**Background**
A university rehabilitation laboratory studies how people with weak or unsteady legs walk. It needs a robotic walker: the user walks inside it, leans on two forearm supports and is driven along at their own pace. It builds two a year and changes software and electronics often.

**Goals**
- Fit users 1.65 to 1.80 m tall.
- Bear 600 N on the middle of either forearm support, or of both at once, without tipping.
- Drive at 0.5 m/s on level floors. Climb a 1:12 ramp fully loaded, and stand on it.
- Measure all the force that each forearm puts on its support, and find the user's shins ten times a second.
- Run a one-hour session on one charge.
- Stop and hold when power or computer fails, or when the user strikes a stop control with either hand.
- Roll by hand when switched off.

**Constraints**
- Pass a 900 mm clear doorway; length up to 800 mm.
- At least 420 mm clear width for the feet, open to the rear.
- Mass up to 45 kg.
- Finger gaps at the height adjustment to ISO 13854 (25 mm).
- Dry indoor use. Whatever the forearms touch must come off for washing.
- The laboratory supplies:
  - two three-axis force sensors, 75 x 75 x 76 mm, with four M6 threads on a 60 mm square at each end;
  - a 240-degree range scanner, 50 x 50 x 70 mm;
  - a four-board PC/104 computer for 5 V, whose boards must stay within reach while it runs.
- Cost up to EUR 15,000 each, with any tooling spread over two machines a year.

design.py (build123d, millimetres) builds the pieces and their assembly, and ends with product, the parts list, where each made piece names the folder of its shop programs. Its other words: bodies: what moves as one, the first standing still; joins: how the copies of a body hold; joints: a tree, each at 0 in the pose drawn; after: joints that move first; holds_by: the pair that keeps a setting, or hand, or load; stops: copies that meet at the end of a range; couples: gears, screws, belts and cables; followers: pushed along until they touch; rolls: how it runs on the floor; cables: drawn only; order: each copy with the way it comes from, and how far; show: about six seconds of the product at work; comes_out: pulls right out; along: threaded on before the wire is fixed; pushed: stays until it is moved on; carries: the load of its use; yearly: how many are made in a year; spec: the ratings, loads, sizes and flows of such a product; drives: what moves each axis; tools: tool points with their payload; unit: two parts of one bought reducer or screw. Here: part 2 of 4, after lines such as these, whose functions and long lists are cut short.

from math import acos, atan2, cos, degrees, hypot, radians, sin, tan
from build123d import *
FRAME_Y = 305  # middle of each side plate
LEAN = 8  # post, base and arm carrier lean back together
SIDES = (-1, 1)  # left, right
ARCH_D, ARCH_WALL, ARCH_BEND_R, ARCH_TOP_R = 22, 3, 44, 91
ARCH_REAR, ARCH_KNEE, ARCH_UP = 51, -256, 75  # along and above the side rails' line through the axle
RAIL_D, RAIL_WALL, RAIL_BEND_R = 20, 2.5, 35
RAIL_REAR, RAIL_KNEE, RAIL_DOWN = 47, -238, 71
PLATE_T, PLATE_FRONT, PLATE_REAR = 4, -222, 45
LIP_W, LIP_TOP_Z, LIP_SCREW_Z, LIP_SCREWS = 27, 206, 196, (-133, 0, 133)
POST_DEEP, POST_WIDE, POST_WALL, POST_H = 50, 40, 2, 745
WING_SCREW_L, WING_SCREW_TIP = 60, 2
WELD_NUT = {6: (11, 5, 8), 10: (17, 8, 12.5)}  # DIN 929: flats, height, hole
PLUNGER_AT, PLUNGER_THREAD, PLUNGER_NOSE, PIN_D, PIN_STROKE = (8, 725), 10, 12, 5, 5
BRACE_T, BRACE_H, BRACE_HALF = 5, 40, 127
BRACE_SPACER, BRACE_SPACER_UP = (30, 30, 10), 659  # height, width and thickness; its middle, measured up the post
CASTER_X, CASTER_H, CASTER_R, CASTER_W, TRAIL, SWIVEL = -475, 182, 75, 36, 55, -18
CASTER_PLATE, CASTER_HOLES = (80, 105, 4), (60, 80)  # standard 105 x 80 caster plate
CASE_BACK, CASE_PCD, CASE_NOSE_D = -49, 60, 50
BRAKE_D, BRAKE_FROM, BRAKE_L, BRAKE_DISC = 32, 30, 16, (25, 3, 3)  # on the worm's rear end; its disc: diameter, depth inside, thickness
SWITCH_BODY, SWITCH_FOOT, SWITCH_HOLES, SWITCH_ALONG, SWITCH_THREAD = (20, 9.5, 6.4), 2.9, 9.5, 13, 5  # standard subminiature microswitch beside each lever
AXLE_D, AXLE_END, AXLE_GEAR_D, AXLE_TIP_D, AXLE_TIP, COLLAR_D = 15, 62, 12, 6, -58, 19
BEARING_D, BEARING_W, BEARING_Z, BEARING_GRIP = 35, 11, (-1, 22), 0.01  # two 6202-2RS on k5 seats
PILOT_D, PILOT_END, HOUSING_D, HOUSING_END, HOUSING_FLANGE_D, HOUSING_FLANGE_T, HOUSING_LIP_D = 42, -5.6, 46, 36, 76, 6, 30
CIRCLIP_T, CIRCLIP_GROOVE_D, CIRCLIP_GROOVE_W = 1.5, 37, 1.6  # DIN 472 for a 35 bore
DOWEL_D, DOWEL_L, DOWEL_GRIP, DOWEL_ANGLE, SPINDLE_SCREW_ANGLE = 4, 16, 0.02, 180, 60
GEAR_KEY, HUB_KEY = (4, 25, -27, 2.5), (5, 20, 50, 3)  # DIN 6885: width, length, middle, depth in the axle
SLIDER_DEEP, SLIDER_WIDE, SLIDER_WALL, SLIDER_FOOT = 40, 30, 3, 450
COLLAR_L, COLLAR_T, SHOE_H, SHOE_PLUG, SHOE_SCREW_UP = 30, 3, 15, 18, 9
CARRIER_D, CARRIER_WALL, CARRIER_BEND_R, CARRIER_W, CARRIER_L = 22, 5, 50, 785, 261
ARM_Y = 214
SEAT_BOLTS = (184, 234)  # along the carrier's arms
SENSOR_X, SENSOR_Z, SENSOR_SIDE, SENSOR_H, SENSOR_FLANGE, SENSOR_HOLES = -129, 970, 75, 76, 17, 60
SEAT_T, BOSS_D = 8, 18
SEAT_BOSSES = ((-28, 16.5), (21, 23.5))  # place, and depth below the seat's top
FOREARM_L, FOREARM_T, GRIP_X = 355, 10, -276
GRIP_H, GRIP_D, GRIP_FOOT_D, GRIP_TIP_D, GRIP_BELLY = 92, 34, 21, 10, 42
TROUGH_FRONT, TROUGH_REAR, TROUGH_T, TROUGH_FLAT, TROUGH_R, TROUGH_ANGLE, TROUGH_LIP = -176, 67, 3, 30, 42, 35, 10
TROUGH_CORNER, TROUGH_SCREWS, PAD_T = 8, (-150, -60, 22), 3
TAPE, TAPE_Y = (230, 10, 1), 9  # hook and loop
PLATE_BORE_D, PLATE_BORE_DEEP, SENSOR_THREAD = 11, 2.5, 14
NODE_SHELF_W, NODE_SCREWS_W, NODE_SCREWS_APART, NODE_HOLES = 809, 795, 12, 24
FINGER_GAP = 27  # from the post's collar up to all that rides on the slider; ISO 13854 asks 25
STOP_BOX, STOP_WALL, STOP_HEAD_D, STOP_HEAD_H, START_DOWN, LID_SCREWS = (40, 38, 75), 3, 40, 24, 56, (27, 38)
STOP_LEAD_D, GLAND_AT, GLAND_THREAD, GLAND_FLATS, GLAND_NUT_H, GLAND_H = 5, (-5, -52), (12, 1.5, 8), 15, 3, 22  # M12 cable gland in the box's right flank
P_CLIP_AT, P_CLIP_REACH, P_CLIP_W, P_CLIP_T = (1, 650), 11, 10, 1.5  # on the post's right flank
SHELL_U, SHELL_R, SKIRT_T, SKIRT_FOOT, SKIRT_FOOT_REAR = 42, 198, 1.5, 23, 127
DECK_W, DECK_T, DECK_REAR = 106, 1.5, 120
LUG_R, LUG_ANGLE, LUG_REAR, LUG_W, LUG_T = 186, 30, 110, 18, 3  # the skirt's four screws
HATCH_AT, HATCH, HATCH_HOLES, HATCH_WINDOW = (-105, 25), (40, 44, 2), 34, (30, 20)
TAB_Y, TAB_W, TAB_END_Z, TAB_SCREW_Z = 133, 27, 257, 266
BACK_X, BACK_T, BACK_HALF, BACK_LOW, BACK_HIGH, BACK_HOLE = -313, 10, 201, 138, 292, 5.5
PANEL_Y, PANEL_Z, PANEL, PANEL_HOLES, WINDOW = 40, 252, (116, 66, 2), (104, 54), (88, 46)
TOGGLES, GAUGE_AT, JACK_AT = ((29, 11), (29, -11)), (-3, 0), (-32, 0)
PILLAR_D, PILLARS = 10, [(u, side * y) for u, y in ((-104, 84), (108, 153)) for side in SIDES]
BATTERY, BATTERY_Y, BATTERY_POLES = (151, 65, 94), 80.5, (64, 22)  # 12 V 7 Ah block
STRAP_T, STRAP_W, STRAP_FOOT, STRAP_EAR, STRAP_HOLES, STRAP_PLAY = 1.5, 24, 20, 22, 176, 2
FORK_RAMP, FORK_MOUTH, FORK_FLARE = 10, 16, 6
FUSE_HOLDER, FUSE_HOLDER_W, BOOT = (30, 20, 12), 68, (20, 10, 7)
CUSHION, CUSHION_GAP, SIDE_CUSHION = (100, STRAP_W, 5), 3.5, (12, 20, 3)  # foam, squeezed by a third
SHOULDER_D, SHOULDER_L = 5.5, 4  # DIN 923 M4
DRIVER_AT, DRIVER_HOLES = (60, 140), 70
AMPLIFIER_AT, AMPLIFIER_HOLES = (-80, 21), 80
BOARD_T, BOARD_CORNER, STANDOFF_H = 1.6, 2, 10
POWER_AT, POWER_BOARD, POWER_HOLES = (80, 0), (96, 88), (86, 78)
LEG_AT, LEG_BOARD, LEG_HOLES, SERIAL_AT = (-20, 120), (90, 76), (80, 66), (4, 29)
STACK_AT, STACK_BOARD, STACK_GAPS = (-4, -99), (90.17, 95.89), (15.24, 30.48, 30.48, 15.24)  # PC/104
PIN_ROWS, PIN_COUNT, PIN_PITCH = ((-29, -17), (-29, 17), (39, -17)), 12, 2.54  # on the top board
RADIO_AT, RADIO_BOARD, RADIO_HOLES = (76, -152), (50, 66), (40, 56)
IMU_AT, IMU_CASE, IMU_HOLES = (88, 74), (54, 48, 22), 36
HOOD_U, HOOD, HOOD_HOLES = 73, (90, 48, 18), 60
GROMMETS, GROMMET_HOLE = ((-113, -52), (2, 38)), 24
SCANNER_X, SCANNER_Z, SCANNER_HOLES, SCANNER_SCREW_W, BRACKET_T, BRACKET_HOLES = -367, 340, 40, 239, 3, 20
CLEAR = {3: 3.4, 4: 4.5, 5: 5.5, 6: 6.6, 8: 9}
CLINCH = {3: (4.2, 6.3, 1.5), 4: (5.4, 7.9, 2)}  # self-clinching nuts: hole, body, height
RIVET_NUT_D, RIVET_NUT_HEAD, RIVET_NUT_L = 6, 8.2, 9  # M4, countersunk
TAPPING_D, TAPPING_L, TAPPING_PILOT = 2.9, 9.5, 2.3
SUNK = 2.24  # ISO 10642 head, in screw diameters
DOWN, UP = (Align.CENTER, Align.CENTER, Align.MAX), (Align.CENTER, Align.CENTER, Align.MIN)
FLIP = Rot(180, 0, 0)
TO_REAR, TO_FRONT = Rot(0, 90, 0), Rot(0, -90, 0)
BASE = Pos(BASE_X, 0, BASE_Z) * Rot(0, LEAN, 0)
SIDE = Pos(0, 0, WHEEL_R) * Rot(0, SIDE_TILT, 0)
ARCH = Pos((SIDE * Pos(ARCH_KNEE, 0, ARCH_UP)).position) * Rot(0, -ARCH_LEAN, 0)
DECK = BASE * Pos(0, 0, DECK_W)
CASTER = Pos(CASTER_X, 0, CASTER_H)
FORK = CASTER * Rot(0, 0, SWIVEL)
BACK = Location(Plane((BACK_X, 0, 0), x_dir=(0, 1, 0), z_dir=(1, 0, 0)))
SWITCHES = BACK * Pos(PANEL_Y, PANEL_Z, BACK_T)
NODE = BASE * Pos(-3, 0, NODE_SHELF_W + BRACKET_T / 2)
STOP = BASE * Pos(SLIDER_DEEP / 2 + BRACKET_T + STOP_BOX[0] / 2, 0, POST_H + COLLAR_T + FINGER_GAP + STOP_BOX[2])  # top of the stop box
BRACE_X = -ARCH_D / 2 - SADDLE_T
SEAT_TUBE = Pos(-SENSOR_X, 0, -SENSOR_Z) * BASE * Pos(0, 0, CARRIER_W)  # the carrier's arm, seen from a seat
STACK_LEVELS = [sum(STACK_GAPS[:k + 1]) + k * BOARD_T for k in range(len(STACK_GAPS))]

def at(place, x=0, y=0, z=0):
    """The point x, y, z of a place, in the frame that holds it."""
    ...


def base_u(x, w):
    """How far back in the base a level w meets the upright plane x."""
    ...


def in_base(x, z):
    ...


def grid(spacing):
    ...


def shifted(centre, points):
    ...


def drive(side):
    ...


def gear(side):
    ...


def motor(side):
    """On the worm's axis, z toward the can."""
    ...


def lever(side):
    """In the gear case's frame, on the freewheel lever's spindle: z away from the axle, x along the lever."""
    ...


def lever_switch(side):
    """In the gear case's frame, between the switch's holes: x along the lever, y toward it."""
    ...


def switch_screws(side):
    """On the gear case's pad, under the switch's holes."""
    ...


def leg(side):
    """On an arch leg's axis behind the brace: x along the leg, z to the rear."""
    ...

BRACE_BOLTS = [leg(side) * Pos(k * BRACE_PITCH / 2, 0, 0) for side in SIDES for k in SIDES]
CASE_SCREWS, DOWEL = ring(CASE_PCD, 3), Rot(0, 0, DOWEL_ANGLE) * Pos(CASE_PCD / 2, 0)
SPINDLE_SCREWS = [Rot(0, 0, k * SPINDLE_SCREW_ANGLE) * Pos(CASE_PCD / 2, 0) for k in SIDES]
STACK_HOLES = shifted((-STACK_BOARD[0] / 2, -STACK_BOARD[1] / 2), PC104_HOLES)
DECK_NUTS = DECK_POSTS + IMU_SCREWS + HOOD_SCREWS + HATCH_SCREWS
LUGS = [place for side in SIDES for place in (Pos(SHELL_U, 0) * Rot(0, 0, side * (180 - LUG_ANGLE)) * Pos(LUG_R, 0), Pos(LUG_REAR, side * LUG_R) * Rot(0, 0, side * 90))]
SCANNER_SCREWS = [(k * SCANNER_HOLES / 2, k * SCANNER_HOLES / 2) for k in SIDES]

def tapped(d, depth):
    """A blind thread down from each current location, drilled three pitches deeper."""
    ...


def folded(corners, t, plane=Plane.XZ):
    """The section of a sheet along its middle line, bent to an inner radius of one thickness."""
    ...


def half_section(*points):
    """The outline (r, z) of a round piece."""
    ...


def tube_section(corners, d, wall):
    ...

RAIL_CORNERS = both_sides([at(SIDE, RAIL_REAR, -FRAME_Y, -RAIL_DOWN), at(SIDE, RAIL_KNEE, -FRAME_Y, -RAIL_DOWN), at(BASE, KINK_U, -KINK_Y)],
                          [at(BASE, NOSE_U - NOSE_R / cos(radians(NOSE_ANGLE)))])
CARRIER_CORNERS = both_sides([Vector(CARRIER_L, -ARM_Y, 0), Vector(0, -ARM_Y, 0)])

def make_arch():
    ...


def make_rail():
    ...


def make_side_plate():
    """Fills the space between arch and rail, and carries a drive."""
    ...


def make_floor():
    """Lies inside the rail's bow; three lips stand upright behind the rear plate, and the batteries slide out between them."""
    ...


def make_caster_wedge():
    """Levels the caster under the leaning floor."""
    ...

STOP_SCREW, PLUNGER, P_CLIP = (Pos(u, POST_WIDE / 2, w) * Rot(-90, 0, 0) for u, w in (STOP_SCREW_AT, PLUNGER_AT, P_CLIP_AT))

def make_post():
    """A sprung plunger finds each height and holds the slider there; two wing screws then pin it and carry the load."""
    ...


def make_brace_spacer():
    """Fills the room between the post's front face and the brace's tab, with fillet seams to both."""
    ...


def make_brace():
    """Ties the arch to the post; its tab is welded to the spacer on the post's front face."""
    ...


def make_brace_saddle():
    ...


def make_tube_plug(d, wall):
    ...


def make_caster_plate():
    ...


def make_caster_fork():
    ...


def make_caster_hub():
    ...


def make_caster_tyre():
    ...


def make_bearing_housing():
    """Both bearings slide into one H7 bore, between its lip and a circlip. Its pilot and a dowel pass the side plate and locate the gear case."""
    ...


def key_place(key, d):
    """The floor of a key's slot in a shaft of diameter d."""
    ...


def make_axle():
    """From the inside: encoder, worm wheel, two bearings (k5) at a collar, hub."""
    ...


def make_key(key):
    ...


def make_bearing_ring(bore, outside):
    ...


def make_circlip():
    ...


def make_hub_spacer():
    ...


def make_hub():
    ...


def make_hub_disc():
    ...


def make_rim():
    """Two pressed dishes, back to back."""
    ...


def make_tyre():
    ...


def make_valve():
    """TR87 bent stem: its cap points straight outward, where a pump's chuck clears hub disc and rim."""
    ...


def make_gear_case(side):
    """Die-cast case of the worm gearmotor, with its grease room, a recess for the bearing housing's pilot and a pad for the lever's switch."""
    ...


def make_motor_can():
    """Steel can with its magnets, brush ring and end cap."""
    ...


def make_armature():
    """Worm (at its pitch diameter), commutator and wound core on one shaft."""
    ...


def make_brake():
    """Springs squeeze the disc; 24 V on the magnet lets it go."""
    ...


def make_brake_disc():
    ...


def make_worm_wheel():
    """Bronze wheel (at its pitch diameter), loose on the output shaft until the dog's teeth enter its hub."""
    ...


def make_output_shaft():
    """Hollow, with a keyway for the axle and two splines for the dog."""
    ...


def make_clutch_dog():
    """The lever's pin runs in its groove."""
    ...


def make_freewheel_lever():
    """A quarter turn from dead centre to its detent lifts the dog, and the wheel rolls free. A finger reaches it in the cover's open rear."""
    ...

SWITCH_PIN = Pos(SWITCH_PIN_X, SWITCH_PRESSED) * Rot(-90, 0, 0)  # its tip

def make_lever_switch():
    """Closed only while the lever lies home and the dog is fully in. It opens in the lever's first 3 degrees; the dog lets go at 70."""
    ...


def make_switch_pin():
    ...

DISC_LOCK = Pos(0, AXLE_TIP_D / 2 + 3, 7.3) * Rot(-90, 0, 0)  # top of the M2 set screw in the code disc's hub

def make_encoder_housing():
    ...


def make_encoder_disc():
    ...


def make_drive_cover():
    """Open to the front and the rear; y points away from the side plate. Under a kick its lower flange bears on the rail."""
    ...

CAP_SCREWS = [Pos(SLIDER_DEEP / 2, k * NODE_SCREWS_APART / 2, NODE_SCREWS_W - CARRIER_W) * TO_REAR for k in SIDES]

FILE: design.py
def make_plunger_body():
    """Its spring pushes the pin into the next hole as soon as the knob is let go."""
    with BuildPart() as body:
        with BuildSketch():
            RegularPolygon(6, 6, major_radius=False)
        extrude(amount=5)
        Cylinder(PLUNGER_THREAD / 2, PLUNGER_NOSE, align=DOWN)
        Hole(PIN_D / 2 + 0.03)
        with Locations((0, 0, -1)):
            Cylinder(3.5, PIN_STROKE + 2, align=DOWN, mode=Mode.SUBTRACT)
    return body.part


def make_index_pin():
    r, tip, collar = PIN_D / 2, -PLUNGER_NOSE - PIN_STROKE, -1 - PIN_STROKE
    with BuildPart() as pin:
        revolve(half_section((0, tip), (r - 0.8, tip), (r, tip + 0.8), (r, collar - 2), (3.4, collar - 2), (3.4, collar), (r, collar), (r, 5), (6, 5), (6, 14), (10.5, 18), (10.5, 22), (8, 24), (0, 24)))
    return pin.part


def make_carrier():
    with BuildPart() as carrier:
        with BuildLine() as path:
            FilletPolyline(*CARRIER_CORNERS, radius=CARRIER_BEND_R)
        sweep(tube_section(CARRIER_CORNERS, CARRIER_D, CARRIER_WALL), path.wire())
        with Locations(*((u, side * ARM_Y) for u in SEAT_BOLTS for side in SIDES)):
            Hole(CLEAR[6] / 2)
    return carrier.part


def make_sensor_seat():
    """Its two feet are coped to the sloping carrier, so that the sensor stands level."""
    with BuildPart() as seat:
        Box(SENSOR_SIDE, SENSOR_SIDE, SEAT_T, align=DOWN)
        for x, depth in SEAT_BOSSES:
            with Locations((x, 0)):
                Cylinder(BOSS_D / 2, depth, align=DOWN)
        with Locations(SEAT_TUBE * TO_REAR):
            Cylinder(CARRIER_D / 2, CARRIER_L, align=UP, mode=Mode.SUBTRACT)
        with Locations(*(SEAT_TUBE * Pos(u, 0) for u in SEAT_BOLTS)):
            Cylinder(6 / 2, 50, align=UP, mode=Mode.SUBTRACT)
        with GridLocations(SENSOR_HOLES, SENSOR_HOLES, 2, 2):
            Hole(CLEAR[6] / 2)
    return seat.part


GUARD_SCREWS = [Rot(0, 0, 90 * n) * Pos((SENSOR_SIDE - 3) / 2, k * 15, SENSOR_H - 28) * TO_REAR for n in range(4) for k in SIDES]
SENSOR_SOCKET = Pos(-SENSOR_SIDE / 2, 0, SENSOR_H - 9) * TO_FRONT


def make_force_sensor():
    """Two flanges on a gauged flexure column."""
    with BuildPart() as sensor:
        for z in (0, SENSOR_H - SENSOR_FLANGE):
            with Locations((0, 0, z)):
                Box(SENSOR_SIDE, SENSOR_SIDE, SENSOR_FLANGE, align=UP)
        Box(34, 34, SENSOR_H, align=UP)
        with Locations(Pos(0, 0, 28) * TO_REAR, Pos(0, 0, 36) * Rot(90, 0, 0)):
            Hole(9)  # flexure windows
        with Locations((0, 0, SENSOR_H - SENSOR_FLANGE)):
            Box(SENSOR_SIDE - 6, SENSOR_SIDE - 6, 15, align=DOWN)
        with Locations(*GUARD_SCREWS):
            Cylinder(3 / 2, 8, align=DOWN, mode=Mode.SUBTRACT)
        with Locations(SENSOR_SOCKET):
            Cylinder(5, 10, align=UP)
        with Locations(*(end * Pos(x, y) for end in (FLIP, Pos(0, 0, SENSOR_H)) for x, y in grid((SENSOR_HOLES, SENSOR_HOLES)))):
            Cylinder(6 / 2, SENSOR_THREAD, align=DOWN, mode=Mode.SUBTRACT)
    return sensor.part


def make_sensor_guard():
    with BuildPart() as guard:
        with BuildSketch(Plane.XY.offset(SENSOR_FLANGE + 0.5)):
            RectangleRounded(SENSOR_SIDE - 3, SENSOR_SIDE - 3, 1.5)
            Rectangle(SENSOR_SIDE - 6, SENSOR_SIDE - 6, mode=Mode.SUBTRACT)
        extrude(amount=SENSOR_H - 2 * SENSOR_FLANGE - 0.5)
        with Locations(*GUARD_SCREWS):
            Cylinder(CLEAR[3] / 2, 3, align=DOWN, mode=Mode.SUBTRACT)
    return guard.part


def make_sensor_plug():
    with BuildPart() as plug:
        revolve(half_section((0, 10), (5, 10), (5, 20), (3.5, 26), (3, 38), (0, 38)))
    return plug.part


def make_forearm_plate():
    with BuildPart() as plate:
        with BuildSketch():
            with Locations((SENSOR_SIDE / 2, 0)):
                Rectangle(FOREARM_L - SENSOR_SIDE / 2, SENSOR_SIDE, align=(Align.MAX, Align.CENTER))
            with Locations((SENSOR_SIDE - FOREARM_L, 0)):
                Circle(SENSOR_SIDE / 2)
        extrude(amount=FOREARM_T)
        with Locations(*((x, y, FOREARM_T) for x, y in grid((SENSOR_HOLES, SENSOR_HOLES)))):
            CounterBoreHole(CLEAR[6] / 2, PLATE_BORE_D / 2, PLATE_BORE_DEEP)
        with Locations(*((x, 0) for x in TROUGH_SCREWS)):
            Hole(3 / 2)
        with Locations(Pos(GRIP_X, 0) * FLIP):
            CounterSinkHole(CLEAR[8] / 2, 8 * SUNK / 2, counter_sink_angle=90)
    return plate.part


def make_grip():
    with BuildPart() as grip:
        with BuildSketch(Plane.XZ):
            with BuildLine():
                Polyline((GRIP_TIP_D / 2, GRIP_H), (0, GRIP_H), (0, 0), (GRIP_FOOT_D / 2, 0))
                TangentArc((GRIP_D / 2, GRIP_BELLY), (GRIP_FOOT_D / 2, 0), tangent=(0, -1))
                TangentArc((GRIP_D / 2, GRIP_BELLY), (GRIP_TIP_D / 2, GRIP_H), tangent=(0, 1))
            make_face()
        revolve()
        with Locations(FLIP):
            tapped(8, 20)
    return grip.part


def trough_section(depth, t):
    """A layer of the trough that begins at this depth above its underside."""
    r, a = TROUGH_R + TROUGH_T - depth - t / 2, radians(TROUGH_ANGLE)
    knee = (TROUGH_FLAT / 2 + r * tan(a / 2), depth + t / 2)
    run = r * tan(a / 2) + TROUGH_LIP
    rim = (knee[0] + run * cos(a), knee[1] + run * sin(a))
    with BuildSketch(Plane.YZ.offset(TROUGH_FRONT)) as section:
        with BuildLine():
            FilletPolyline((-rim[0], rim[1]), (-knee[0], knee[1]), knee, rim, radius=r)
        trace(line_width=t)
    return section.sketch


def front_corners(layer):
    """The two edges across the thickness at the front corners of a trough layer."""
    return layer.edges().filter_by(GeomType.LINE).group_by(Axis.X)[0].group_by(Axis.Z)[-1]


def make_trough():
    with BuildPart() as trough:
        extrude(trough_section(0, TROUGH_T), TROUGH_REAR - TROUGH_FRONT, dir=(1, 0, 0))
        chamfer(front_corners(trough), TROUGH_CORNER)
        with Locations(*((x, 0, TROUGH_T) for x in TROUGH_SCREWS)):
            CounterSinkHole(CLEAR[3] / 2, 3 * SUNK / 2, counter_sink_angle=90)
    return trough.part


def make_pad():
    """Closed-cell neoprene with a wipe-clean skin. It peels off its hook-and-loop tapes, for washing and to reach the screws."""
    with BuildPart() as pad:
        extrude(trough_section(TROUGH_T, PAD_T), TROUGH_REAR - TROUGH_FRONT, dir=(1, 0, 0))
        chamfer(front_corners(pad), TROUGH_CORNER)
    return pad.part


def make_node_bracket():
    """Carries the wireless node over the carrier."""
    back = (SLIDER_DEEP + BRACKET_T) / 2
    with BuildPart() as bracket:
        extrude(folded([(back, POST_H + COLLAR_T + FINGER_GAP), (back, NODE_SHELF_W), (-back, NODE_SHELF_W)], BRACKET_T), SLIDER_WIDE / 2, both=True)
        with Locations(*(Pos(0, 0, CARRIER_W) * screw for screw in CAP_SCREWS)):
            Hole(CLEAR[4] / 2)
        with Locations(*(BASE.inverse() * NODE * Pos(k * NODE_HOLES / 2, 0) for k in SIDES)):
            Hole(CLEAR[3] / 2)
    return bracket.part


LID = Pos(STOP_BOX[0] / 2, 0) * TO_REAR  # x runs down the lid
LID_SPOTS = [(LID_SCREWS[1], k * LID_SCREWS[0] / 2) for k in SIDES]
BOX_SCREWS = [STOP.inverse() * BASE * Pos(0, 0, CARRIER_W) * screw * Pos(0, 0, BRACKET_T + STOP_WALL) for screw in CAP_SCREWS]
GLAND = Pos(GLAND_AT[0], STOP_BOX[1] / 2, GLAND_AT[1]) * Rot(-90, 0, 0)


def box_outline(inset=0):
    with BuildSketch() as outline:
        with Locations((STOP_BOX[2] / 2, 0)):
            RectangleRounded(STOP_BOX[2] - 2 * inset, STOP_BOX[1] - 2 * inset, STOP_WALL + 1 - inset)
    return outline.sketch


def make_stop_box():
    """Holds the stop button between the supports, where either hand strikes it at any height."""
    with BuildPart() as box:
        extrude(LID * box_outline(), -STOP_BOX[0])
        extrude(LID * box_outline(STOP_WALL), STOP_WALL - STOP_BOX[0], mode=Mode.SUBTRACT)
        with Locations(*(LID * Pos(spot) for spot in LID_SPOTS)):
            Cylinder(3.5, STOP_BOX[0], align=DOWN)
            Cylinder(TAPPING_PILOT / 2, TAPPING_L, align=DOWN, mode=Mode.SUBTRACT)
        for places, d in (([Pos()], 16.3), (BOX_SCREWS, CLEAR[4]), ([GLAND], GLAND_THREAD[0] + 0.3)):
            with Locations(*places):
                Cylinder(d / 2, STOP_WALL, align=DOWN, mode=Mode.SUBTRACT)
    return box.part


def make_stop_box_lid():
    with BuildPart() as lid:
        extrude(box_outline(), STOP_WALL)
        chamfer(lid.edges().group_by(Axis.Z)[-1], 0.8)
        for spots, d in ((LID_SPOTS, CLEAR[3]), ([(START_DOWN, 0)], 12.3)):
            with Locations(*spots):
                Hole(d / 2)
    return lid.part


def make_gland():
    """Its cap nut squeezes a seal onto the stop lead, so that no pull reaches the switches' tabs."""
    r, length = GLAND_THREAD[0] / 2, GLAND_THREAD[2]
    with BuildPart() as gland:
        revolve(half_section((0, -length), (r, -length), (r, 5.5), (8.4, 5.5), (8.4, 16), (8, 17), (r, GLAND_H), (0, GLAND_H)))
        with BuildSketch():
            RegularPolygon(GLAND_FLATS / 2, 6, major_radius=False)
        extrude(amount=3.5)
        Hole(6.6 / 2)
    return gland.part


def make_panel_unit(d, poles=1):
    """A round switch or lamp with a threaded neck of diameter d, a bezel and two tabs a pole."""
    r = d / 2
    with BuildPart() as unit:
        revolve(half_section((0, -24), (r - 1, -24), (r - 1, -14), (r, -14), (r, 0), (r + 1.5, 0), (r + 1.5, 2), (r - 1.5, 2), (r - 1.5, 5), (0, 5)))
        with GridLocations(r - 1, 5, 2, poles):
            Box(0.5, 2.8, 31, align=DOWN)
    return unit.part


def make_stop_button():
    """Mushroom head: it latches when struck, and is twisted to come back."""
    r, top = STOP_HEAD_D / 2, STOP_HEAD_H
    with BuildPart() as button:
        with BuildSketch(Plane.XZ):
            with BuildLine():
                Polyline((0, top), (0, 5), (6, 5), (6, top - 11), (r, top - 9), (r, top - 5))
                TangentArc((0, top), (r, top - 5), tangent=(1, 0))
            make_face()
        revolve()
    return button.part


def make_node_case():
    with BuildPart() as case:
        with BuildSketch():
            RectangleRounded(40, 46, 3)
        extrude(amount=20)
        with GridLocations(30, 36, 2, 2):
            Cylinder(2.2, 30, align=UP)
        with Locations(*(Pos(k * NODE_HOLES / 2, 0) * FLIP for k in SIDES)):
            Cylinder(3 / 2, 8, align=DOWN, mode=Mode.SUBTRACT)
    return case.part


def make_node_board():
    with BuildPart() as board:
        Box(40, 46, BOARD_T, align=UP)
        with GridLocations(22, 0, 2, 1):
            Box(2.5, 24, 14, align=UP)
        with Locations((0, -14), (0, 12)):
            Box(10, 9, 4, align=UP)
    return board.part


def make_radio_module():
    """ZigBee module with an RP-SMA socket at its origin."""
    with BuildPart() as module:
        with BuildSketch():
            Polygon((-12.2, -24), (12.2, -24), (12.2, -2), (5, 5), (-5, 5), (-12.2, -2), align=None)
        extrude(amount=BOARD_T)
        with Locations((0, -14)):
            Box(16, 14, 3.5, align=UP)
        Box(8, 8, 9, align=UP)
    return module.part


def make_antenna():
    with BuildPart() as antenna:
        revolve(half_section((0, 0), (4, 0), (4, 4), (5, 5), (5, 28), (4.5, 30), (3, 108), (2, 110), (0, 110)))
    return antenna.part


# ================================================================ base
TAB_HOLES = [DECK.inverse() * BACK * Pos(k * TAB_Y, TAB_SCREW_Z) for k in SIDES]


def shell_outline(r, rear):
    with BuildSketch() as outline:
        with BuildLine():
            ThreePointArc((SHELL_U, -r), (SHELL_U - r, 0), (SHELL_U, r))
            Polyline((SHELL_U, r), (rear, r), (rear, -r), (SHELL_U, -r))
        make_face()
    return outline.sketch


def make_deck():
    """Slides on from the front, with a slot for the post."""
    tab_x, middle = BACK_X - DECK_T / 2, DECK_W - DECK_T / 2
    end = in_base(tab_x, TAB_END_Z)
    tab = [(DECK_REAR - 10, -DECK_T / 2), (base_u(tab_x, middle), -DECK_T / 2), (end[0], end[1] - DECK_W)]
    with BuildPart() as deck:
        extrude(shell_outline(SHELL_R, DECK_REAR), DECK_T, dir=(0, 0, -1))
        for side in SIDES:
            extrude(folded(tab, DECK_T, Plane.XZ.offset(side * TAB_Y)), TAB_W / 2, both=True)
        with BuildSketch():
            with Locations((-POST_DEEP / 2 - 1, 0)):
                RectangleRounded(SHELL_R, POST_WIDE + 2, 3, align=(Align.MIN, Align.CENTER))
            with Locations(HATCH_AT):
                RectangleRounded(*HATCH_WINDOW, 3)
        extrude(amount=-DECK_T, mode=Mode.SUBTRACT)
        for spots, d in ((GROMMETS, GROMMET_HOLE), (PILLARS, CLEAR[5]), (LUGS, CLEAR[4]), (shifted(STACK_AT, STACK_HOLES), CLEAR[3]), (DECK_NUTS, CLINCH[3][0])):
            with Locations(*spots):
                Hole(d / 2)
        with Locations(*TAB_HOLES):
            Cylinder(CLINCH[4][0] / 2, DECK_T + 1, align=DOWN, mode=Mode.SUBTRACT)
    return deck.part


def make_hatch_cover():
    """Over the amplifiers' trimmers."""
    with BuildPart() as cover:
        with BuildSketch():
            RectangleRounded(*HATCH[:2], 2)
            with GridLocations(0, HATCH_HOLES, 1, 2):
                Circle(CLEAR[3] / 2, mode=Mode.SUBTRACT)
        extrude(amount=HATCH[2])
    return cover.part


def make_skirt_lug():
    """Welded inside the skirt's top edge."""
    with BuildPart() as lug:
        with BuildSketch():
            with Locations((-LUG_W / 2, 0)):
                Rectangle(2 * LUG_W, LUG_W, align=(Align.MIN, Align.CENTER))
            with Locations((-LUG_R, 0)):
                Circle(SHELL_R - SKIRT_T, mode=Mode.INTERSECT)
            Circle(4 / 2, mode=Mode.SUBTRACT)
        extrude(amount=LUG_T)
    return lug.part


def make_skirt():
    """Goes on last and comes off forward after four screws, which opens the base all round for wiring."""
    height = DECK_W - DECK_T - SKIRT_FOOT
    with BuildPart() as skirt:
        extrude(shell_outline(SHELL_R, SKIRT_FOOT_REAR), height, dir=(0, 0, 1))
        extrude(shell_outline(SHELL_R - SKIRT_T, SKIRT_FOOT_REAR), height, dir=(0, 0, 1), mode=Mode.SUBTRACT)
        with BuildSketch(Plane.XZ):
            Polygon((SKIRT_FOOT_REAR, 0), (SKIRT_FOOT_REAR, height), (DECK_REAR, height), align=None)
        extrude(amount=SHELL_R, both=True, mode=Mode.SUBTRACT)
    return skirt.part


BACK_SCREWS = [(y, LIP_SCREW_Z) for y in LIP_SCREWS] + [(k * TAB_Y, TAB_SCREW_Z) for k in SIDES]
PANEL_SCREWS = shifted((PANEL_Y, PANEL_Z), grid(PANEL_HOLES))


def make_rear_plate():
    with BuildPart() as plate:
        with BuildSketch():
            with Locations((0, BACK_LOW)):
                RectangleRounded(2 * BACK_HALF, BACK_HIGH - BACK_LOW, 2, align=(Align.CENTER, Align.MIN))
            with Locations((PANEL_Y, PANEL_Z)):
                RectangleRounded(*WINDOW, 5, mode=Mode.SUBTRACT)
        extrude(amount=BACK_T)
        for spots, d in ((BACK_SCREWS, BACK_HOLE), (PANEL_SCREWS, 4)):
            with Locations(*spots):
                Hole(d / 2)
    return plate.part


def make_switch_panel():
    with BuildPart() as panel:
        with BuildSketch():
            RectangleRounded(*PANEL[:2], 3)
            for spots, d in ((grid(PANEL_HOLES), CLEAR[4]), (TOGGLES, 12.3), ([GAUGE_AT], 16.3), ([JACK_AT], 8.3)):
                with Locations(*spots):
                    Circle(d / 2, mode=Mode.SUBTRACT)
        extrude(amount=PANEL[2])
    return panel.part


def make_toggle():
    with BuildPart() as toggle:
        Box(26, 15, 24, align=DOWN)
        Cylinder(12 / 2, 10, align=UP)
        with Locations(Pos(0, 0, 9) * Rot(0, 8, 0)):
            Cone(1.8, 3, 18, align=UP)
        with GridLocations(16, 0, 2, 1):
            Box(0.8, 6.3, 33, align=DOWN)
    return toggle.part


def make_jack():
    with BuildPart() as jack:
        revolve(half_section((0, -13), (3.25, -13), (3.25, -8), (4, -8), (4, 0), (5, 0), (5, 2), (2.8, 2), (2.8, -7), (1, -7), (1, 1), (0, 1)))
    return jack.part


def make_pillar():
    height = DECK_W - DECK_T
    with BuildPart() as pillar:
        Cylinder(PILLAR_D / 2, height, align=UP)
        with Locations(FLIP, Pos(0, 0, height)):
            tapped(5, 12)
    return pillar.part


def make_battery():
    with BuildPart() as battery:
        with BuildSketch():
            RectangleRounded(*BATTERY[:2], 3)
        extrude(amount=BATTERY[2])
        with Locations(*((BATTERY_POLES[0] - 3, k * BATTERY_POLES[1], BATTERY[2]) for k in SIDES)):
            Box(2, 6.3, 5, align=UP)
        with Locations(*((BATTERY_POLES[0], k * BATTERY_POLES[1], BATTERY[2] + 5) for k in SIDES)):
            Box(8, 6.3, 0.8, align=DOWN)  # Faston 250 tabs
    return battery.part


def make_terminal_boot():
    """An insulated receptacle that covers a tab and its post."""
    length, width, height = BOOT
    with BuildPart() as boot:
        with Locations((-6, 0)):
            Box(length, width, height, align=(Align.MIN, Align.CENTER, Align.MIN))
            Box(4.2, 6.6, 5.2, align=(Align.MIN, Align.CENTER, Align.MIN), mode=Mode.SUBTRACT)
        with Locations((0, 0, 4.6)):
            Box(9, 6.26, 0.76, mode=Mode.SUBTRACT)  # its spring grips the tab
    return boot.part


def make_fuse_holder():
    with BuildPart() as holder:
        Box(*FUSE_HOLDER[:2], FUSE_HOLDER[2] - 5, align=UP)
        Box(FUSE_HOLDER[0] - 8, FUSE_HOLDER[1] - 4, FUSE_HOLDER[2], align=UP)  # cap
    return holder.part


def make_battery_strap():
    """A hat with an ear down each flank. Its flared, ramped fork finds a shoulder screw and is drawn down by it; one screw from under the floor frees the pack."""
    half = STRAP_T / 2
    end, flank, top = BATTERY[0] / 2 + half + STRAP_PLAY, BATTERY[1] / 2 + half + STRAP_PLAY, BATTERY[2] + CUSHION_GAP + half
    toe, heel = (-end - STRAP_FOOT, half), (-end, half + STRAP_FOOT * tan(radians(FORK_RAMP)))
    slot, reach = SHOULDER_D + 0.5, (-STRAP_HOLES / 2 - toe[0]) / cos(radians(FORK_RAMP))
    with BuildPart() as strap:
        extrude(folded([toe, heel, (-end, top), (end, top), (end, half), (end + STRAP_FOOT, half)], STRAP_T), STRAP_W / 2, both=True)
        extrude(folded([(-flank, top - STRAP_EAR), (-flank, top), (flank, top), (flank, top - STRAP_EAR)], STRAP_T, Plane.YZ), STRAP_W / 2, both=True)
        with BuildSketch(Pos(toe[0], 0, toe[1]) * Rot(0, -FORK_RAMP, 0)):
            SlotCenterToCenter(2 * reach + 1, slot)
            Polygon((-1, 0), (0, -FORK_MOUTH / 2), (FORK_FLARE, -slot / 2), (FORK_FLARE, slot / 2), (0, FORK_MOUTH / 2), align=None)
        extrude(amount=STRAP_T, both=True, mode=Mode.SUBTRACT)
        with Locations((STRAP_HOLES / 2, 0)):
            Hole(CLINCH[4][0] / 2)
    return strap.part


def make_cushion(size):
    with BuildPart() as cushion:
        Box(*size, align=UP)
    return cushion.part


def make_battery_cushion():
    return make_cushion(CUSHION)


def make_side_cushion():
    return make_cushion(SIDE_CUSHION)


SIDE_CUSHIONS = [Rot(0, 0, 90 * n) * Pos(BATTERY[n % 2] / 2 + STRAP_PLAY, 0, BATTERY[2] - 10) * TO_FRONT for n in range(4)]


def make_module(holes, width, height):
    """A boxed unit on a foot plate with two screws, with a row of terminals on top."""
    with BuildPart() as module:
        with BuildSketch():
            RectangleRounded(holes + 10, width, 3)
            with GridLocations(holes, 0, 2, 1):
                Circle(CLEAR[4] / 2, mode=Mode.SUBTRACT)
        extrude(amount=2)
        Box(holes - 12, width, height - 8, align=UP)
        Box(holes - 20, 10, height, align=UP)
    return module.part


def make_board(size, holes):
    with BuildPart() as board:
        with BuildSketch():
            RectangleRounded(*size, BOARD_CORNER)
            with Locations(*grid(holes)):
                Circle(3.2 / 2, mode=Mode.SUBTRACT)
        extrude(amount=BOARD_T)
    return board.part


def make_power_board():
    """Fuses, plugs, low-voltage cut-off, watchdog, stop latch and the two drive relays."""
    return make_board(POWER_BOARD, POWER_HOLES)


def make_leg_board():
    """The dsPIC that finds the shins in each scan."""
    return make_board(LEG_BOARD, LEG_HOLES)


def make_serial_socket():
    with BuildPart() as socket:
        Box(31, 12.5, 6, align=UP)
        with BuildSketch(Plane.XY.offset(6)):
            Trapezoid(17, 8, 80)
        extrude(amount=6)
    return socket.part


def make_serial_plug():
    with BuildPart() as plug:
        with BuildSketch(Plane.XZ) as hood:
            Polygon((-16, 0), (16, 0), (16, 24), (8, 40), (-8, 40), (-16, 24), align=None)
            fillet(hood.vertices(), 2)
        extrude(amount=7.5, both=True)
        with BuildSketch():
            Trapezoid(16.94, 7.94, 80)  # the shell's dimples grip the socket
        extrude(amount=6, mode=Mode.SUBTRACT)
    return plug.part


def make_stack_board():
    with BuildPart() as board:
        with BuildSketch():
            Rectangle(*STACK_BOARD)
            with Locations(*STACK_HOLES):
                Circle(3.2 / 2, mode=Mode.SUBTRACT)
        extrude(amount=BOARD_T)
    return board.part


def make_stack_spacer(height):
    with BuildPart() as spacer:
        with BuildSketch():
            RegularPolygon(2.5, 6, major_radius=False)
            Circle(3 / 2, mode=Mode.SUBTRACT)
        extrude(amount=height)
    return spacer.part


def make_header(length, width, height):
    """A shrouded pin header."""
    with BuildPart() as header:
        Box(length, width, height, align=UP)
        with Locations((0, 0, height)):
            Box(length - 4, width - 3, 5, align=DOWN, mode=Mode.SUBTRACT)
    return header.part


def make_pin_row():
    """An open header of two rows."""
    with BuildPart() as row:
        Box(2 * PIN_PITCH, PIN_COUNT * PIN_PITCH, PIN_PITCH, align=UP)
        with GridLocations(PIN_PITCH, PIN_PITCH, 2, PIN_COUNT):
            Box(0.64, 0.64, 8.5, align=UP)
    return row.part


def make_block(length, width, height):
    """A chip or a closed connector body."""
    with BuildPart() as block:
        Box(length, width, height, align=UP)
    return block.part


def make_heat_sink():
    with BuildPart() as sink:
        Box(40, 40, 14, align=UP)
        with Locations((0, 0, 3)):
            with GridLocations(0, 5, 1, 7):
                Box(40, 3, 14, align=UP, mode=Mode.SUBTRACT)
    return sink.part


def make_radio_board():
    with BuildPart() as board:
        add(make_board(RADIO_BOARD, RADIO_HOLES))
        with Locations((-14, 14 - 11), (-14, 14 + 7)):
            Box(18, 2, 6, align=UP)
        with Locations((4, -16), (14, 4), (-10, -14)):
            Box(8, 10, 3.6, align=UP)
    return board.part


def make_imu_case():
    with BuildPart() as case:
        with BuildSketch():
            RectangleRounded(*IMU_CASE[:2], 4)
        extrude(amount=IMU_CASE[2])
        with BuildSketch(Plane.XY.offset(2)):
            RectangleRounded(IMU_CASE[0] - 4, IMU_CASE[1] - 4, 2)
        extrude(amount=IMU_CASE[2], mode=Mode.SUBTRACT)
        with GridLocations(IMU_HOLES, 0, 2, 1):
            Cylinder(4, IMU_CASE[2] - 7, align=UP)
            Hole(CLEAR[3] / 2)
    return case.part


def make_imu_board():
    with BuildPart() as board:
        Box(IMU_CASE[0] - 8, IMU_CASE[1] - 8, BOARD_T, align=UP)
        with Locations((0, 8), (0, -9)):
            Box(22, 12, 5, align=UP)
        with GridLocations(IMU_HOLES, 0, 2, 1):
            Hole(3.2 / 2)
    return board.part

def make_cable_hood():
    """Closes the deck's slot behind the post; its hole lets warm air and the batteries' gas out of the base."""
    with BuildPart() as hood:
        with BuildSketch():
            RectangleRounded(*HOOD[:2], 4)
        extrude(amount=HOOD[2])
        fillet(hood.edges().group_by(Axis.Z)[-1], 3)
        with BuildSketch():
            SlotOverall(HOOD_HOLES + 10, 12, rotation=90)
        extrude(amount=3)
        Box(HOOD[0] - 6, HOOD[1] - 6, HOOD[2] - 3, align=UP, mode=Mode.SUBTRACT)
        with Locations((HOOD[0] / 2 - 20, 0)):
            Hole(8)
        with GridLocations(0, HOOD_HOLES, 1, 2):
            Hole(CLEAR[3] / 2)
    return hood.part


def make_grommet():
    r = GROMMET_HOLE / 2
    with BuildPart() as grommet:
        revolve(half_section((r - 2, 2), (r + 2, 2), (r + 3, 0), (r, 0), (r, -DECK_T), (r + 0.8, -DECK_T), (r - 0.5, -DECK_T - 2), (r - 2, -DECK_T - 2)))
    return grommet.part


SCANNER = Pos(SCANNER_X, 0, SCANNER_Z)


def make_scanner_bracket():
    """Screwed to the post, it holds the scanner level."""
    seen, back, shelf = SCANNER.inverse() * BASE, (POST_DEEP + BRACKET_T) / 2, -BRACKET_T / 2
    top = at(seen, back, 0, SCANNER_SCREW_W + 9)
    with BuildPart() as bracket:
        extrude(folded([(top.X, top.Z), (top.X - (top.Z - shelf) * tan(radians(LEAN)), shelf), (26, shelf)], BRACKET_T), 26, both=True)
        with Locations(*(seen * Pos(back, k * BRACKET_HOLES / 2, SCANNER_SCREW_W) * TO_REAR for k in SIDES)):
            Cylinder(CLEAR[4] / 2, 2 * BRACKET_T, mode=Mode.SUBTRACT)
        with Locations(*SCANNER_SCREWS):
            Cylinder(CLEAR[3] / 2, 3 * BRACKET_T, mode=Mode.SUBTRACT)
    return bracket.part


def make_scanner_body():
    with BuildPart() as body:
        with BuildSketch():
            RectangleRounded(50, 50, 2)
        extrude(amount=41)
        with Locations((25, -10, 35)):
            Box(1, 18, 6, mode=Mode.SUBTRACT)  # window of its lamp
        with Locations(*(Pos(x, y) * FLIP for x, y in SCANNER_SCREWS)):
            Cylinder(3 / 2, 7, align=DOWN, mode=Mode.SUBTRACT)
    return body.part


def make_scanner_head():
    with BuildPart() as head:
        revolve(half_section((0, 41), (22, 41), (22, 45), (20, 46), (20, 63), (21, 64), (21, 69), (20, 70), (17, 70), (17, 69.5), (0, 69.5)))
    return head.part


# ================================================================ cable holders
CLIP_T, CLIP_EYE, CLIP_U, PLATE_CLIP_AT = 1.2, (13, 6), 13, (-150, -50)
TIE_PLACES, TIE_LOOP = (0.3, 0.8), (12.4, 5.3)  # along each rail's slope; middle and radius of the loop round the cables
SENSOR_LEAD_D, ARCH_TIE_UP = 4, 32
SENSOR_TIE_LOOP = ((ARCH_D + SENSOR_LEAD_D) / 2, SENSOR_LEAD_D / 2)  # drawn tight on the lead
CARRIER_TIE_PLACES = {-1: (105, 90), 1: (128, -45)}  # out along the cross tube, and up round it from the rear
STOP_LOOP_W, SENSOR_LOOP_DOWN = 575, 40  # where the hanging loops turn: up the post, and under the brace's middle
RED_LEAD_D, RED_LEAD_AT, CONNECTOR, CONNECTOR_W, LEAD_TIE_W = 2.5, (22, -26), (11, 7, 24), 262, 330
POST_CLIPS = [BASE * Pos(k * CLIP_U, side * POST_WIDE / 2, w) * Rot(-90 * side, 0, 0) for side, k, w in ((-1, 1, 515), (1, -1, 520), (1, 1, 300))]
ARCH_TIE = ARCH * leg(1) * Pos(ARCH_TIE_UP, 0) * TO_REAR * Rot(0, 0, 90)
CARRIER_TIES = {side: BASE * Pos(0, side * y, CARRIER_W) * Rot(90, 0, 0) * Rot(0, 0, angle) for side, (y, angle) in CARRIER_TIE_PLACES.items()}  # z runs to the left
P_CLIP_EYE = (P_CLIP_REACH, P_CLIP_T + STOP_LEAD_D / 2)


def plate_clip(side):
    return SIDE * Pos(PLATE_CLIP_AT[0], side * (FRAME_Y - PLATE_T / 2), PLATE_CLIP_AT[1]) * Rot(90 * side, 0, 0) * Rot(0, 0, 90)


def rail_tie(side, fraction):
    """On the axis of a rail's slope: z down along it, x inward and down, to the cables."""
    knee, kink = (Vector(p.X, side * -p.Y, p.Z) for p in RAIL_CORNERS[1:3])
    along, inward = (knee - kink).normalized(), Vector(0, -2 * side, -1)
    return Location(Plane(kink + (knee - kink) * fraction, x_dir=inward - along * inward.dot(along), z_dir=along))


def make_cable_clip():
    wide, high = CLIP_EYE
    with BuildPart() as clip:
        Box(16, 14, CLIP_T, align=UP)
        with BuildSketch(Plane.XZ):
            with Locations((0, CLIP_T + high / 2)):
                RectangleRounded(wide + 2 * CLIP_T, high + 2 * CLIP_T, 2.4)
                RectangleRounded(wide, high, 1.2, mode=Mode.SUBTRACT)
        extrude(amount=2.5, both=True)
    return clip.part


def make_p_clip():
    """Its screw draws the two leaves together, and the eye grips the stop lead."""
    with BuildPart() as clip:
        with BuildSketch(Plane.XZ):
            with Locations((-P_CLIP_W / 2, 0)):
                Rectangle(P_CLIP_W / 2 + P_CLIP_REACH, 2 * P_CLIP_T, align=Align.MIN)
            with Locations(P_CLIP_EYE):
                Circle(STOP_LEAD_D / 2 + P_CLIP_T)
                Circle(STOP_LEAD_D / 2, mode=Mode.SUBTRACT)
        extrude(amount=P_CLIP_W / 2, both=True)
        Hole(CLEAR[3] / 2)
    return clip.part


def make_cable_tie(d, loop_x, loop_r):
    """Round a tube of diameter d and the cables beside it."""
    c = (d / 2 - loop_r) / loop_x
    s = (1 - c * c) ** 0.5
    with BuildPart() as tie:
        for t, mode in ((1, Mode.ADD), (0, Mode.SUBTRACT)):
            big, small = d / 2 + t, loop_r + t
            with BuildSketch():
                with BuildLine():
                    tube = ThreePointArc((big * c, big * s), (-big, 0), (big * c, -big * s))
                    loop = ThreePointArc((loop_x + small * c, -small * s), (loop_x + small, 0), (loop_x + small * c, small * s))
                    Line(tube @ 1, loop @ 0)
                    Line(loop @ 1, tube @ 0)
                make_face()
            extrude(amount=1.25, both=True, mode=mode)
        with Locations((loop_x + loop_r + 2, 0)):
            Box(3.6, 4, 4.4)  # head
    return tie.part


def make_lead_tie():
    """Keeps the two red leads together."""
    with BuildPart() as tie:
        with BuildSketch():
            SlotCenterToCenter(RED_LEAD_D, RED_LEAD_D + 2)
            SlotCenterToCenter(RED_LEAD_D, RED_LEAD_D, mode=Mode.SUBTRACT)
        extrude(amount=1.25, both=True)
        with Locations((RED_LEAD_D + 2, 0)):
            Box(3.6, 4, 4.4)  # head
    return tie.part


def make_lead_connector():
    """Plug and socket in the red leads, which part when the carrier is lifted out."""
    wide, thick, length = CONNECTOR
    with BuildPart() as connector:
        Box(wide, thick, length / 2, align=DOWN)
        Box(wide - 2, thick - 2, length / 2, align=UP)
        with GridLocations(RED_LEAD_D + 1, 0, 2, 1):
            Hole(RED_LEAD_D / 2)
    return connector.part


# ================================================================ fasteners
def make_screw(kind, d, length):
    """ISO 4762 cap, ISO 7380 button or flanged button, ISO 10642 countersunk or ISO 4017 hexagon head."""
    r, key = d / 2, {2: 1.5, 3: 2, 4: 2.5, 5: 3, 6: 4, 8: 5}[d]
    cap, button = {2: 1.9, 3: 2.75, 4: 3.5, 5: 4.25, 6: 5, 8: 6.5}[d], {2: 1.75, 3: 2.85, 4: 3.8, 5: 4.75, 6: 5.25, 8: 7}[d]
    head = {"cap": [(r, 0), (cap, 0), (cap, 0.9 * d), (cap - 0.1 * d, d), (0, d)],
            "button": [(r, 0), (button, 0), (button, 0.08 * d), (0.8 * button, 0.33 * d), (0.42 * button, 0.55 * d), (0, 0.55 * d)],
            "flange": [(r, 0), (1.15 * d, 0), (1.15 * d, 0.2 * d), (0.8 * d, 0.2 * d), (0.42 * button, 0.55 * d), (0, 0.55 * d)],
            "sunk": [(r, r - SUNK * r), (SUNK * r, 0), (0, 0)],
            "hex": [(r, 0), (0, 0)]}[kind]
    with BuildPart() as screw:
        revolve(half_section((0, -length), (r - 0.4, -length), (r, 0.4 - length), *head))
        if kind == "hex":
            with BuildSketch():
                RegularPolygon({4: 3.5, 5: 4, 6: 5, 8: 6.5}[d], 6, major_radius=False)
            extrude(amount={4: 2.8, 5: 3.5, 6: 4, 8: 5.3}[d])
        else:
            with BuildSketch(Plane.XY.offset(head[-1][1])):
                RegularPolygon(key / 2, 6, major_radius=False)
            extrude(amount=-0.4 * d, mode=Mode.SUBTRACT)
    return screw.part


def make_tapping_screw():
    r = TAPPING_D / 2
    with BuildPart() as screw:
        revolve(half_section((0, -TAPPING_L), (0.3, -TAPPING_L), (r, 2.3 - TAPPING_L), (r, 0), (2.75, 0), (2.75, 1.4), (1.8, 2.4), (0, 2.4)))
        with Locations((0, 0, 2.4), Pos(0, 0, 2.4) * Rot(0, 0, 90)):
            Box(2.8, 0.6, 1.4, align=DOWN, mode=Mode.SUBTRACT)
    return screw.part


def make_dowel():
    with BuildPart() as dowel:
        Cylinder(DOWEL_D / 2, DOWEL_L, align=UP)
        chamfer(dowel.edges().filter_by(GeomType.CIRCLE), 0.4)
    return dowel.part


def make_nut(d, flats, height):
    with BuildPart() as nut:
        with BuildSketch():
            RegularPolygon(flats / 2, 6, major_radius=False)
            Circle(d / 2, mode=Mode.SUBTRACT)
        extrude(amount=height)
    return nut.part


def make_lock_nut(d, flats, height, overall):
    """ISO 7040, with a nylon ring."""
    with BuildPart() as nut:
        add(make_nut(d, flats, height))
        revolve(half_section((d / 2, height), (0.47 * flats, height), (0.4 * flats, overall), (d / 2, overall)))
    return nut.part


def make_weld_nut(d):
    flats, height, hole = WELD_NUT[d]
    with BuildPart() as nut:
        add(make_nut(d, flats, height))
        Cylinder((hole - 0.1) / 2, 0.75, align=DOWN)  # pilot
        Hole(d / 2)
    return nut.part


def make_clinch_nut(d):
    hole, body, height = CLINCH[d]
    with BuildPart() as nut:
        revolve(half_section((d / 2, -0.9), (hole / 2, -0.9), (hole / 2, 0), (body / 2, 0), (body / 2, height), (d / 2, height)))
    return nut.part


def make_rivet_nut():
    """As set: flush in front, bulged behind the post's wall."""
    r, head = RIVET_NUT_D / 2, RIVET_NUT_HEAD / 2
    with BuildPart() as nut:
        revolve(half_section((2, 0), (head, 0), (r, r - head), (r, -POST_WALL), (r + 1, -POST_WALL), (r + 1, -POST_WALL - 1), (r, -POST_WALL - 1.5), (r, -RIVET_NUT_L), (2, -RIVET_NUT_L)))
    return nut.part


def make_shoulder_screw():
    top = SHOULDER_L + 2.4
    with BuildPart() as screw:
        revolve(half_section((0, -5), (1.6, -5), (2, -4.6), (2, 0), (SHOULDER_D / 2, 0), (SHOULDER_D / 2, SHOULDER_L), (4.25, SHOULDER_L), (4.25, top), (0, top)))
        with Locations((0, 0, top)):
            Box(10, 1, 1.2, align=DOWN, mode=Mode.SUBTRACT)
    return screw.part


def make_wing_screw():
    with BuildPart() as screw:
        Cone(6, 4.8, 7.8, align=UP)
        with BuildSketch(Plane.XZ):
            Polygon((3.5, 2.8), (5.5, 2.8), (15, 10), (15, 13.8), (10.2, 15.6), (3.5, 7.8), align=None)
            mirror(about=Plane.YZ)
        extrude(amount=1.2, both=True)
        Cylinder(6 / 2, WING_SCREW_L, align=DOWN)
        chamfer(screw.edges().sort_by(Axis.Z)[0], WING_SCREW_TIP)  # the cone point finds the slider's holes
    return screw.part


def make_set_screw(d, length):
    with BuildPart() as screw:
        revolve(half_section((0, 0), (d / 2, 0), (d / 2, d / 6 - length), (d / 3, -length), (0, -length)))
        with BuildSketch():
            RegularPolygon(d / 4, 6, major_radius=False)
        extrude(amount=-d / 2, mode=Mode.SUBTRACT)
    return screw.part


WASHER_T, LOCK_WASHER_T = 1.6, 0.7


def make_washer(outside, t=WASHER_T, bore=6.4):
    with BuildPart() as washer:
        Cylinder(outside / 2, t, align=UP)
        Hole(bore / 2)
    return washer.part


def make_standoff():
    with BuildPart() as standoff:
        with BuildSketch():
            RegularPolygon(2.75, 6, major_radius=False)
        extrude(amount=STANDOFF_H)
        Cylinder(3 / 2, 4, align=DOWN)
        with Locations((0, 0, STANDOFF_H)):
            Cylinder(3 / 2, 7, align=DOWN, mode=Mode.SUBTRACT)
    return standoff.part


# ================================================================ assembly
STACK = DECK * Pos(*STACK_AT)
STACK_TOPS = [STACK * Pos(0, 0, w + BOARD_T) for w in STACK_LEVELS]
LEG = DECK * Pos(*LEG_AT, STANDOFF_H)
POWER = BASE * Pos(*POWER_AT, STANDOFF_H)
RADIO = DECK * Pos(*RADIO_AT, STANDOFF_H)
RADIO_MODULES = [RADIO * Pos(-22, 12, 6) * Rot(0, 0, 90), NODE * Pos(0, 12, 44)]
PANEL_FACE = SWITCHES * Pos(0, 0, PANEL[2])
START = STOP * LID * Pos(START_DOWN, 0, STOP_WALL)
INDEX = BASE * PLUNGER * Pos(0, 0, WELD_NUT[PLUNGER_THREAD][1])
FUSE_HOLDERS = {side: BASE * Pos(BATTERY[0] / 2 + STRAP_PLAY + STRAP_T, side * BATTERY_Y, FUSE_HOLDER_W) * TO_REAR for side in SIDES}
BOOTS = {(side, k): BASE * Pos(BATTERY_POLES[0], side * BATTERY_Y + k * BATTERY_POLES[1], BATTERY[2]) for side in SIDES for k in SIDES}  # k is -1 on plus
SIGNAL_PLUG_L = 12

if __name__ == "__main__":
    side_plate, wedge, saddle = make_side_plate(), make_caster_wedge(), make_brace_saddle()
    housing, axle, hub, disc, spacer, cover = make_bearing_housing(), make_axle(), make_hub(), make_hub_disc(), make_hub_spacer(), make_drive_cover()
    inner_ring, outer_ring, circlip, dowel = make_bearing_ring(AXLE_D, 21.4), make_bearing_ring(21.5, BEARING_D), make_circlip(), make_dowel()
    brake, brake_disc, output_shaft, dog, freewheel_lever = make_brake(), make_brake_disc(), make_output_shaft(), make_clutch_dog(), make_freewheel_lever()
    rim, tyre, valve, can, armature, worm_wheel = make_rim(), make_tyre(), make_valve(), make_motor_can(), make_armature(), make_worm_wheel()
    encoder, code_disc, disc_lock, gear_key, hub_key = make_encoder_housing(), make_encoder_disc(), make_set_screw(2, 3), make_key(GEAR_KEY), make_key(HUB_KEY)
    seat, sensor, guard, sensor_plug = make_sensor_seat(), make_force_sensor(), make_sensor_guard(), make_sensor_plug()
    forearm, grip, trough, pad, tape = make_forearm_plate(), make_grip(), make_trough(), make_pad(), make_block(*TAPE)
    pillar, battery, strap, grommet, toggle = make_pillar(), make_battery(), make_battery_strap(), make_grommet(), make_toggle()
    driver, amplifier, radio_module, antenna = make_module(DRIVER_HOLES, 44, 30), make_module(AMPLIFIER_HOLES, 30, 56), make_radio_module(), make_antenna()
    stack_board, short_spacer, long_spacer = make_stack_board(), make_stack_spacer(STACK_GAPS[0]), make_stack_spacer(STACK_GAPS[1])
    ribbon_header, io_header, bus, chip = make_header(70, 9, 11), make_header(9, 36, 9), make_block(68, 10, STACK_GAPS[1]), make_block(14, 14, 2)
    arch_plug, rail_plug, carrier_plug = make_tube_plug(ARCH_D, ARCH_WALL), make_tube_plug(RAIL_D, RAIL_WALL), make_tube_plug(CARRIER_D, CARRIER_WALL)
    m3x6, m3x8, m3x10, m3x20, m3x10_sunk = *(make_screw("button", 3, length) for length in (6, 8, 10)), make_screw("cap", 3, 20), make_screw("sunk", 3, 10)
    m4x6, m4x10, m4x12, m4x12_sunk, m4x8_hex = *(make_screw("button", 4, length) for length in (6, 10, 12)), make_screw("sunk", 4, 12), make_screw("hex", 4, 8)
    m4x16_flange, m5x10, m5x12, m5x45 = make_screw("flange", 4, 16), make_screw("button", 5, 10), make_screw("button", 5, 12), make_screw("hex", 5, 45)
    m6x12, m6x20, m6x35 = make_screw("cap", 6, 12), make_screw("cap", 6, 20), make_screw("button", 6, 35)
    m6x20_button, m6x20_hex, wing_screw = make_screw("button", 6, 20), make_screw("hex", 6, 20), make_wing_screw()
    m8x12, m8x25_sunk = make_screw("hex", 8, 12), make_screw("sunk", 8, 25)
    m5_nut, m6_nut, m12_nut, weld_nut = make_lock_nut(5, 8, 4.7, 6.2), make_lock_nut(6, 10, 5.2, 7), make_nut(12, 18, 6), make_weld_nut(6)
    washer, wide_washer, lock_washer, standoff = make_washer(12), make_washer(18), make_washer(11, LOCK_WASHER_T), make_standoff()
    m3_clinch, m4_clinch, rivet_nut, shoulder_screw, tapping_screw = make_clinch_nut(3), make_clinch_nut(4), make_rivet_nut(), make_shoulder_screw(), make_tapping_screw()
    cushion, side_cushion, clip, tie = make_battery_cushion(), make_side_cushion(), make_cable_clip(), make_cable_tie(RAIL_D, *TIE_LOOP)
    boot, fuse_holder, lug, m16_nut = make_terminal_boot(), make_fuse_holder(), make_skirt_lug(), make_nut(16, 19, 3)
    signal_plug, pin_row, carrier_tie = make_block(SIGNAL_PLUG_L, 24, 8), make_pin_row(), make_cable_tie(CARRIER_D, *SENSOR_TIE_LOOP)
    switch, switch_pin, m2x10 = make_lever_switch(), make_switch_pin(), make_screw("cap", 2, 10)

    assembly = Compound(children=[
        Location() * make_arch(),  # Arch-1
        Location() * make_rail(),  # Lower rail-1
        *[SIDE * Pos(0, side * FRAME_Y) * Rot(90, 0, 0) * side_plate for side in SIDES],  # Side plate
        BASE * make_floor(),  # Floor-1
        *[CASTER * Pos(0, side * CASTER_HOLES[1] / 2) * wedge for side in SIDES],  # Caster wedge
        BASE * make_post(),  # Post-1
        BASE * Pos(-POST_DEEP / 2, 0, BRACE_SPACER_UP) * TO_FRONT * make_brace_spacer(),  # Brace spacer-1
        ARCH * make_brace(),  # Brace-1
        *[ARCH * leg(side) * Pos(0, 0, BRACE_X) * saddle for side in SIDES],  # Brace saddle
        *[ARCH * bolt * Pos(0, 0, BRACE_X - BRACE_T) * FLIP * m5x45 for bolt in BRACE_BOLTS],  # Brace bolt
        *[ARCH * bolt * Pos(0, 0, ARCH_D / 2) * m5_nut for bolt in BRACE_BOLTS],  # Brace nut
        *[SIDE * Pos(ARCH_REAR, side * FRAME_Y, ARCH_UP) * TO_REAR * arch_plug for side in SIDES],  # Arch plug
        *[SIDE * Pos(RAIL_REAR, side * FRAME_Y, -RAIL_DOWN) * TO_REAR * rail_plug for side in SIDES],  # Rail plug

        CASTER * make_caster_plate(),  # Caster plate-1
        FORK * make_caster_fork(),  # Caster fork-1
        FORK * Pos(TRAIL, 0, CASTER_R - CASTER_H) * Rot(90, 0, 0) * make_caster_hub(),  # Caster hub-1
        FORK * Pos(TRAIL, 0, CASTER_R - CASTER_H) * Rot(90, 0, 0) * make_caster_tyre(),  # Caster tyre-1
        *[CASTER * Pos(x, y, -CASTER_PLATE[2]) * FLIP * m8x12 for x, y in grid(CASTER_HOLES)],  # Caster screw

        *[gear(side) * housing for side in SIDES],  # Bearing housing
        *[gear(side) * Pos(x, y, PLATE_T / 2 + HOUSING_FLANGE_T) * m6x20 for side in SIDES for x, y in CASE_SCREWS],  # Housing screw
        *[gear(side) * place * Pos(0, 0, PLATE_T / 2 + HOUSING_FLANGE_T) * m5x10 for side in SIDES for place in SPINDLE_SCREWS],  # Spindle screw
        *[gear(side) * DOWEL * Pos(0, 0, PLATE_T / 2 + HOUSING_FLANGE_T - DOWEL_L) * dowel for side in SIDES],  # Dowel
        *[drive(side) * axle for side in SIDES],  # Axle
        *[drive(side) * Pos(0, 0, z) * inner_ring for side in SIDES for z in BEARING_Z],  # Inner ring
        *[drive(side) * Pos(0, 0, z) * outer_ring for side in SIDES for z in BEARING_Z],  # Outer ring
        *[drive(side) * Pos(0, 0, BEARING_Z[0] - CIRCLIP_T) * circlip for side in SIDES],  # Circlip
        *[drive(side) * key_place(GEAR_KEY, AXLE_GEAR_D) * gear_key for side in SIDES],  # Gear key
        *[drive(side) * key_place(HUB_KEY, AXLE_D) * hub_key for side in SIDES],  # Hub key
        gear(-1) * make_gear_case(-1),  # Left gear case-1
        gear(1) * make_gear_case(1),  # Right gear case-1
        *[motor(side) * can for side in SIDES],  # Motor can
        *[motor(side) * armature for side in SIDES],  # Armature
        *[motor(side) * Pos(0, 0, -BRAKE_FROM) * FLIP * brake for side in SIDES],  # Brake
        *[motor(side) * Pos(0, 0, -BRAKE_FROM - BRAKE_DISC[1]) * FLIP * brake_disc for side in SIDES],  # Brake disc
        *[drive(side) * worm_wheel for side in SIDES],  # Worm wheel
        *[drive(side) * output_shaft for side in SIDES],  # Output shaft
        *[drive(side) * dog for side in SIDES],  # Clutch dog
        *[gear(side) * lever(side) * freewheel_lever for side in SIDES],  # Freewheel lever
        *[gear(side) * lever_switch(side) * switch for side in SIDES],  # Lever switch
        *[gear(side) * lever_switch(side) * SWITCH_PIN * switch_pin for side in SIDES],  # Switch pin
        *[gear(side) * place * Pos(0, 0, SWITCH_BODY[2]) * m2x10 for side in SIDES for place in switch_screws(side)],  # Switch screw
        *[gear(side) * Pos(0, 0, CASE_BACK) * FLIP * encoder for side in SIDES],  # Encoder
        *[gear(side) * Pos(0, 0, CASE_BACK) * FLIP * code_disc for side in SIDES],  # Encoder disc
        *[gear(side) * Pos(0, 0, CASE_BACK) * FLIP * DISC_LOCK * disc_lock for side in SIDES],  # Encoder set screw
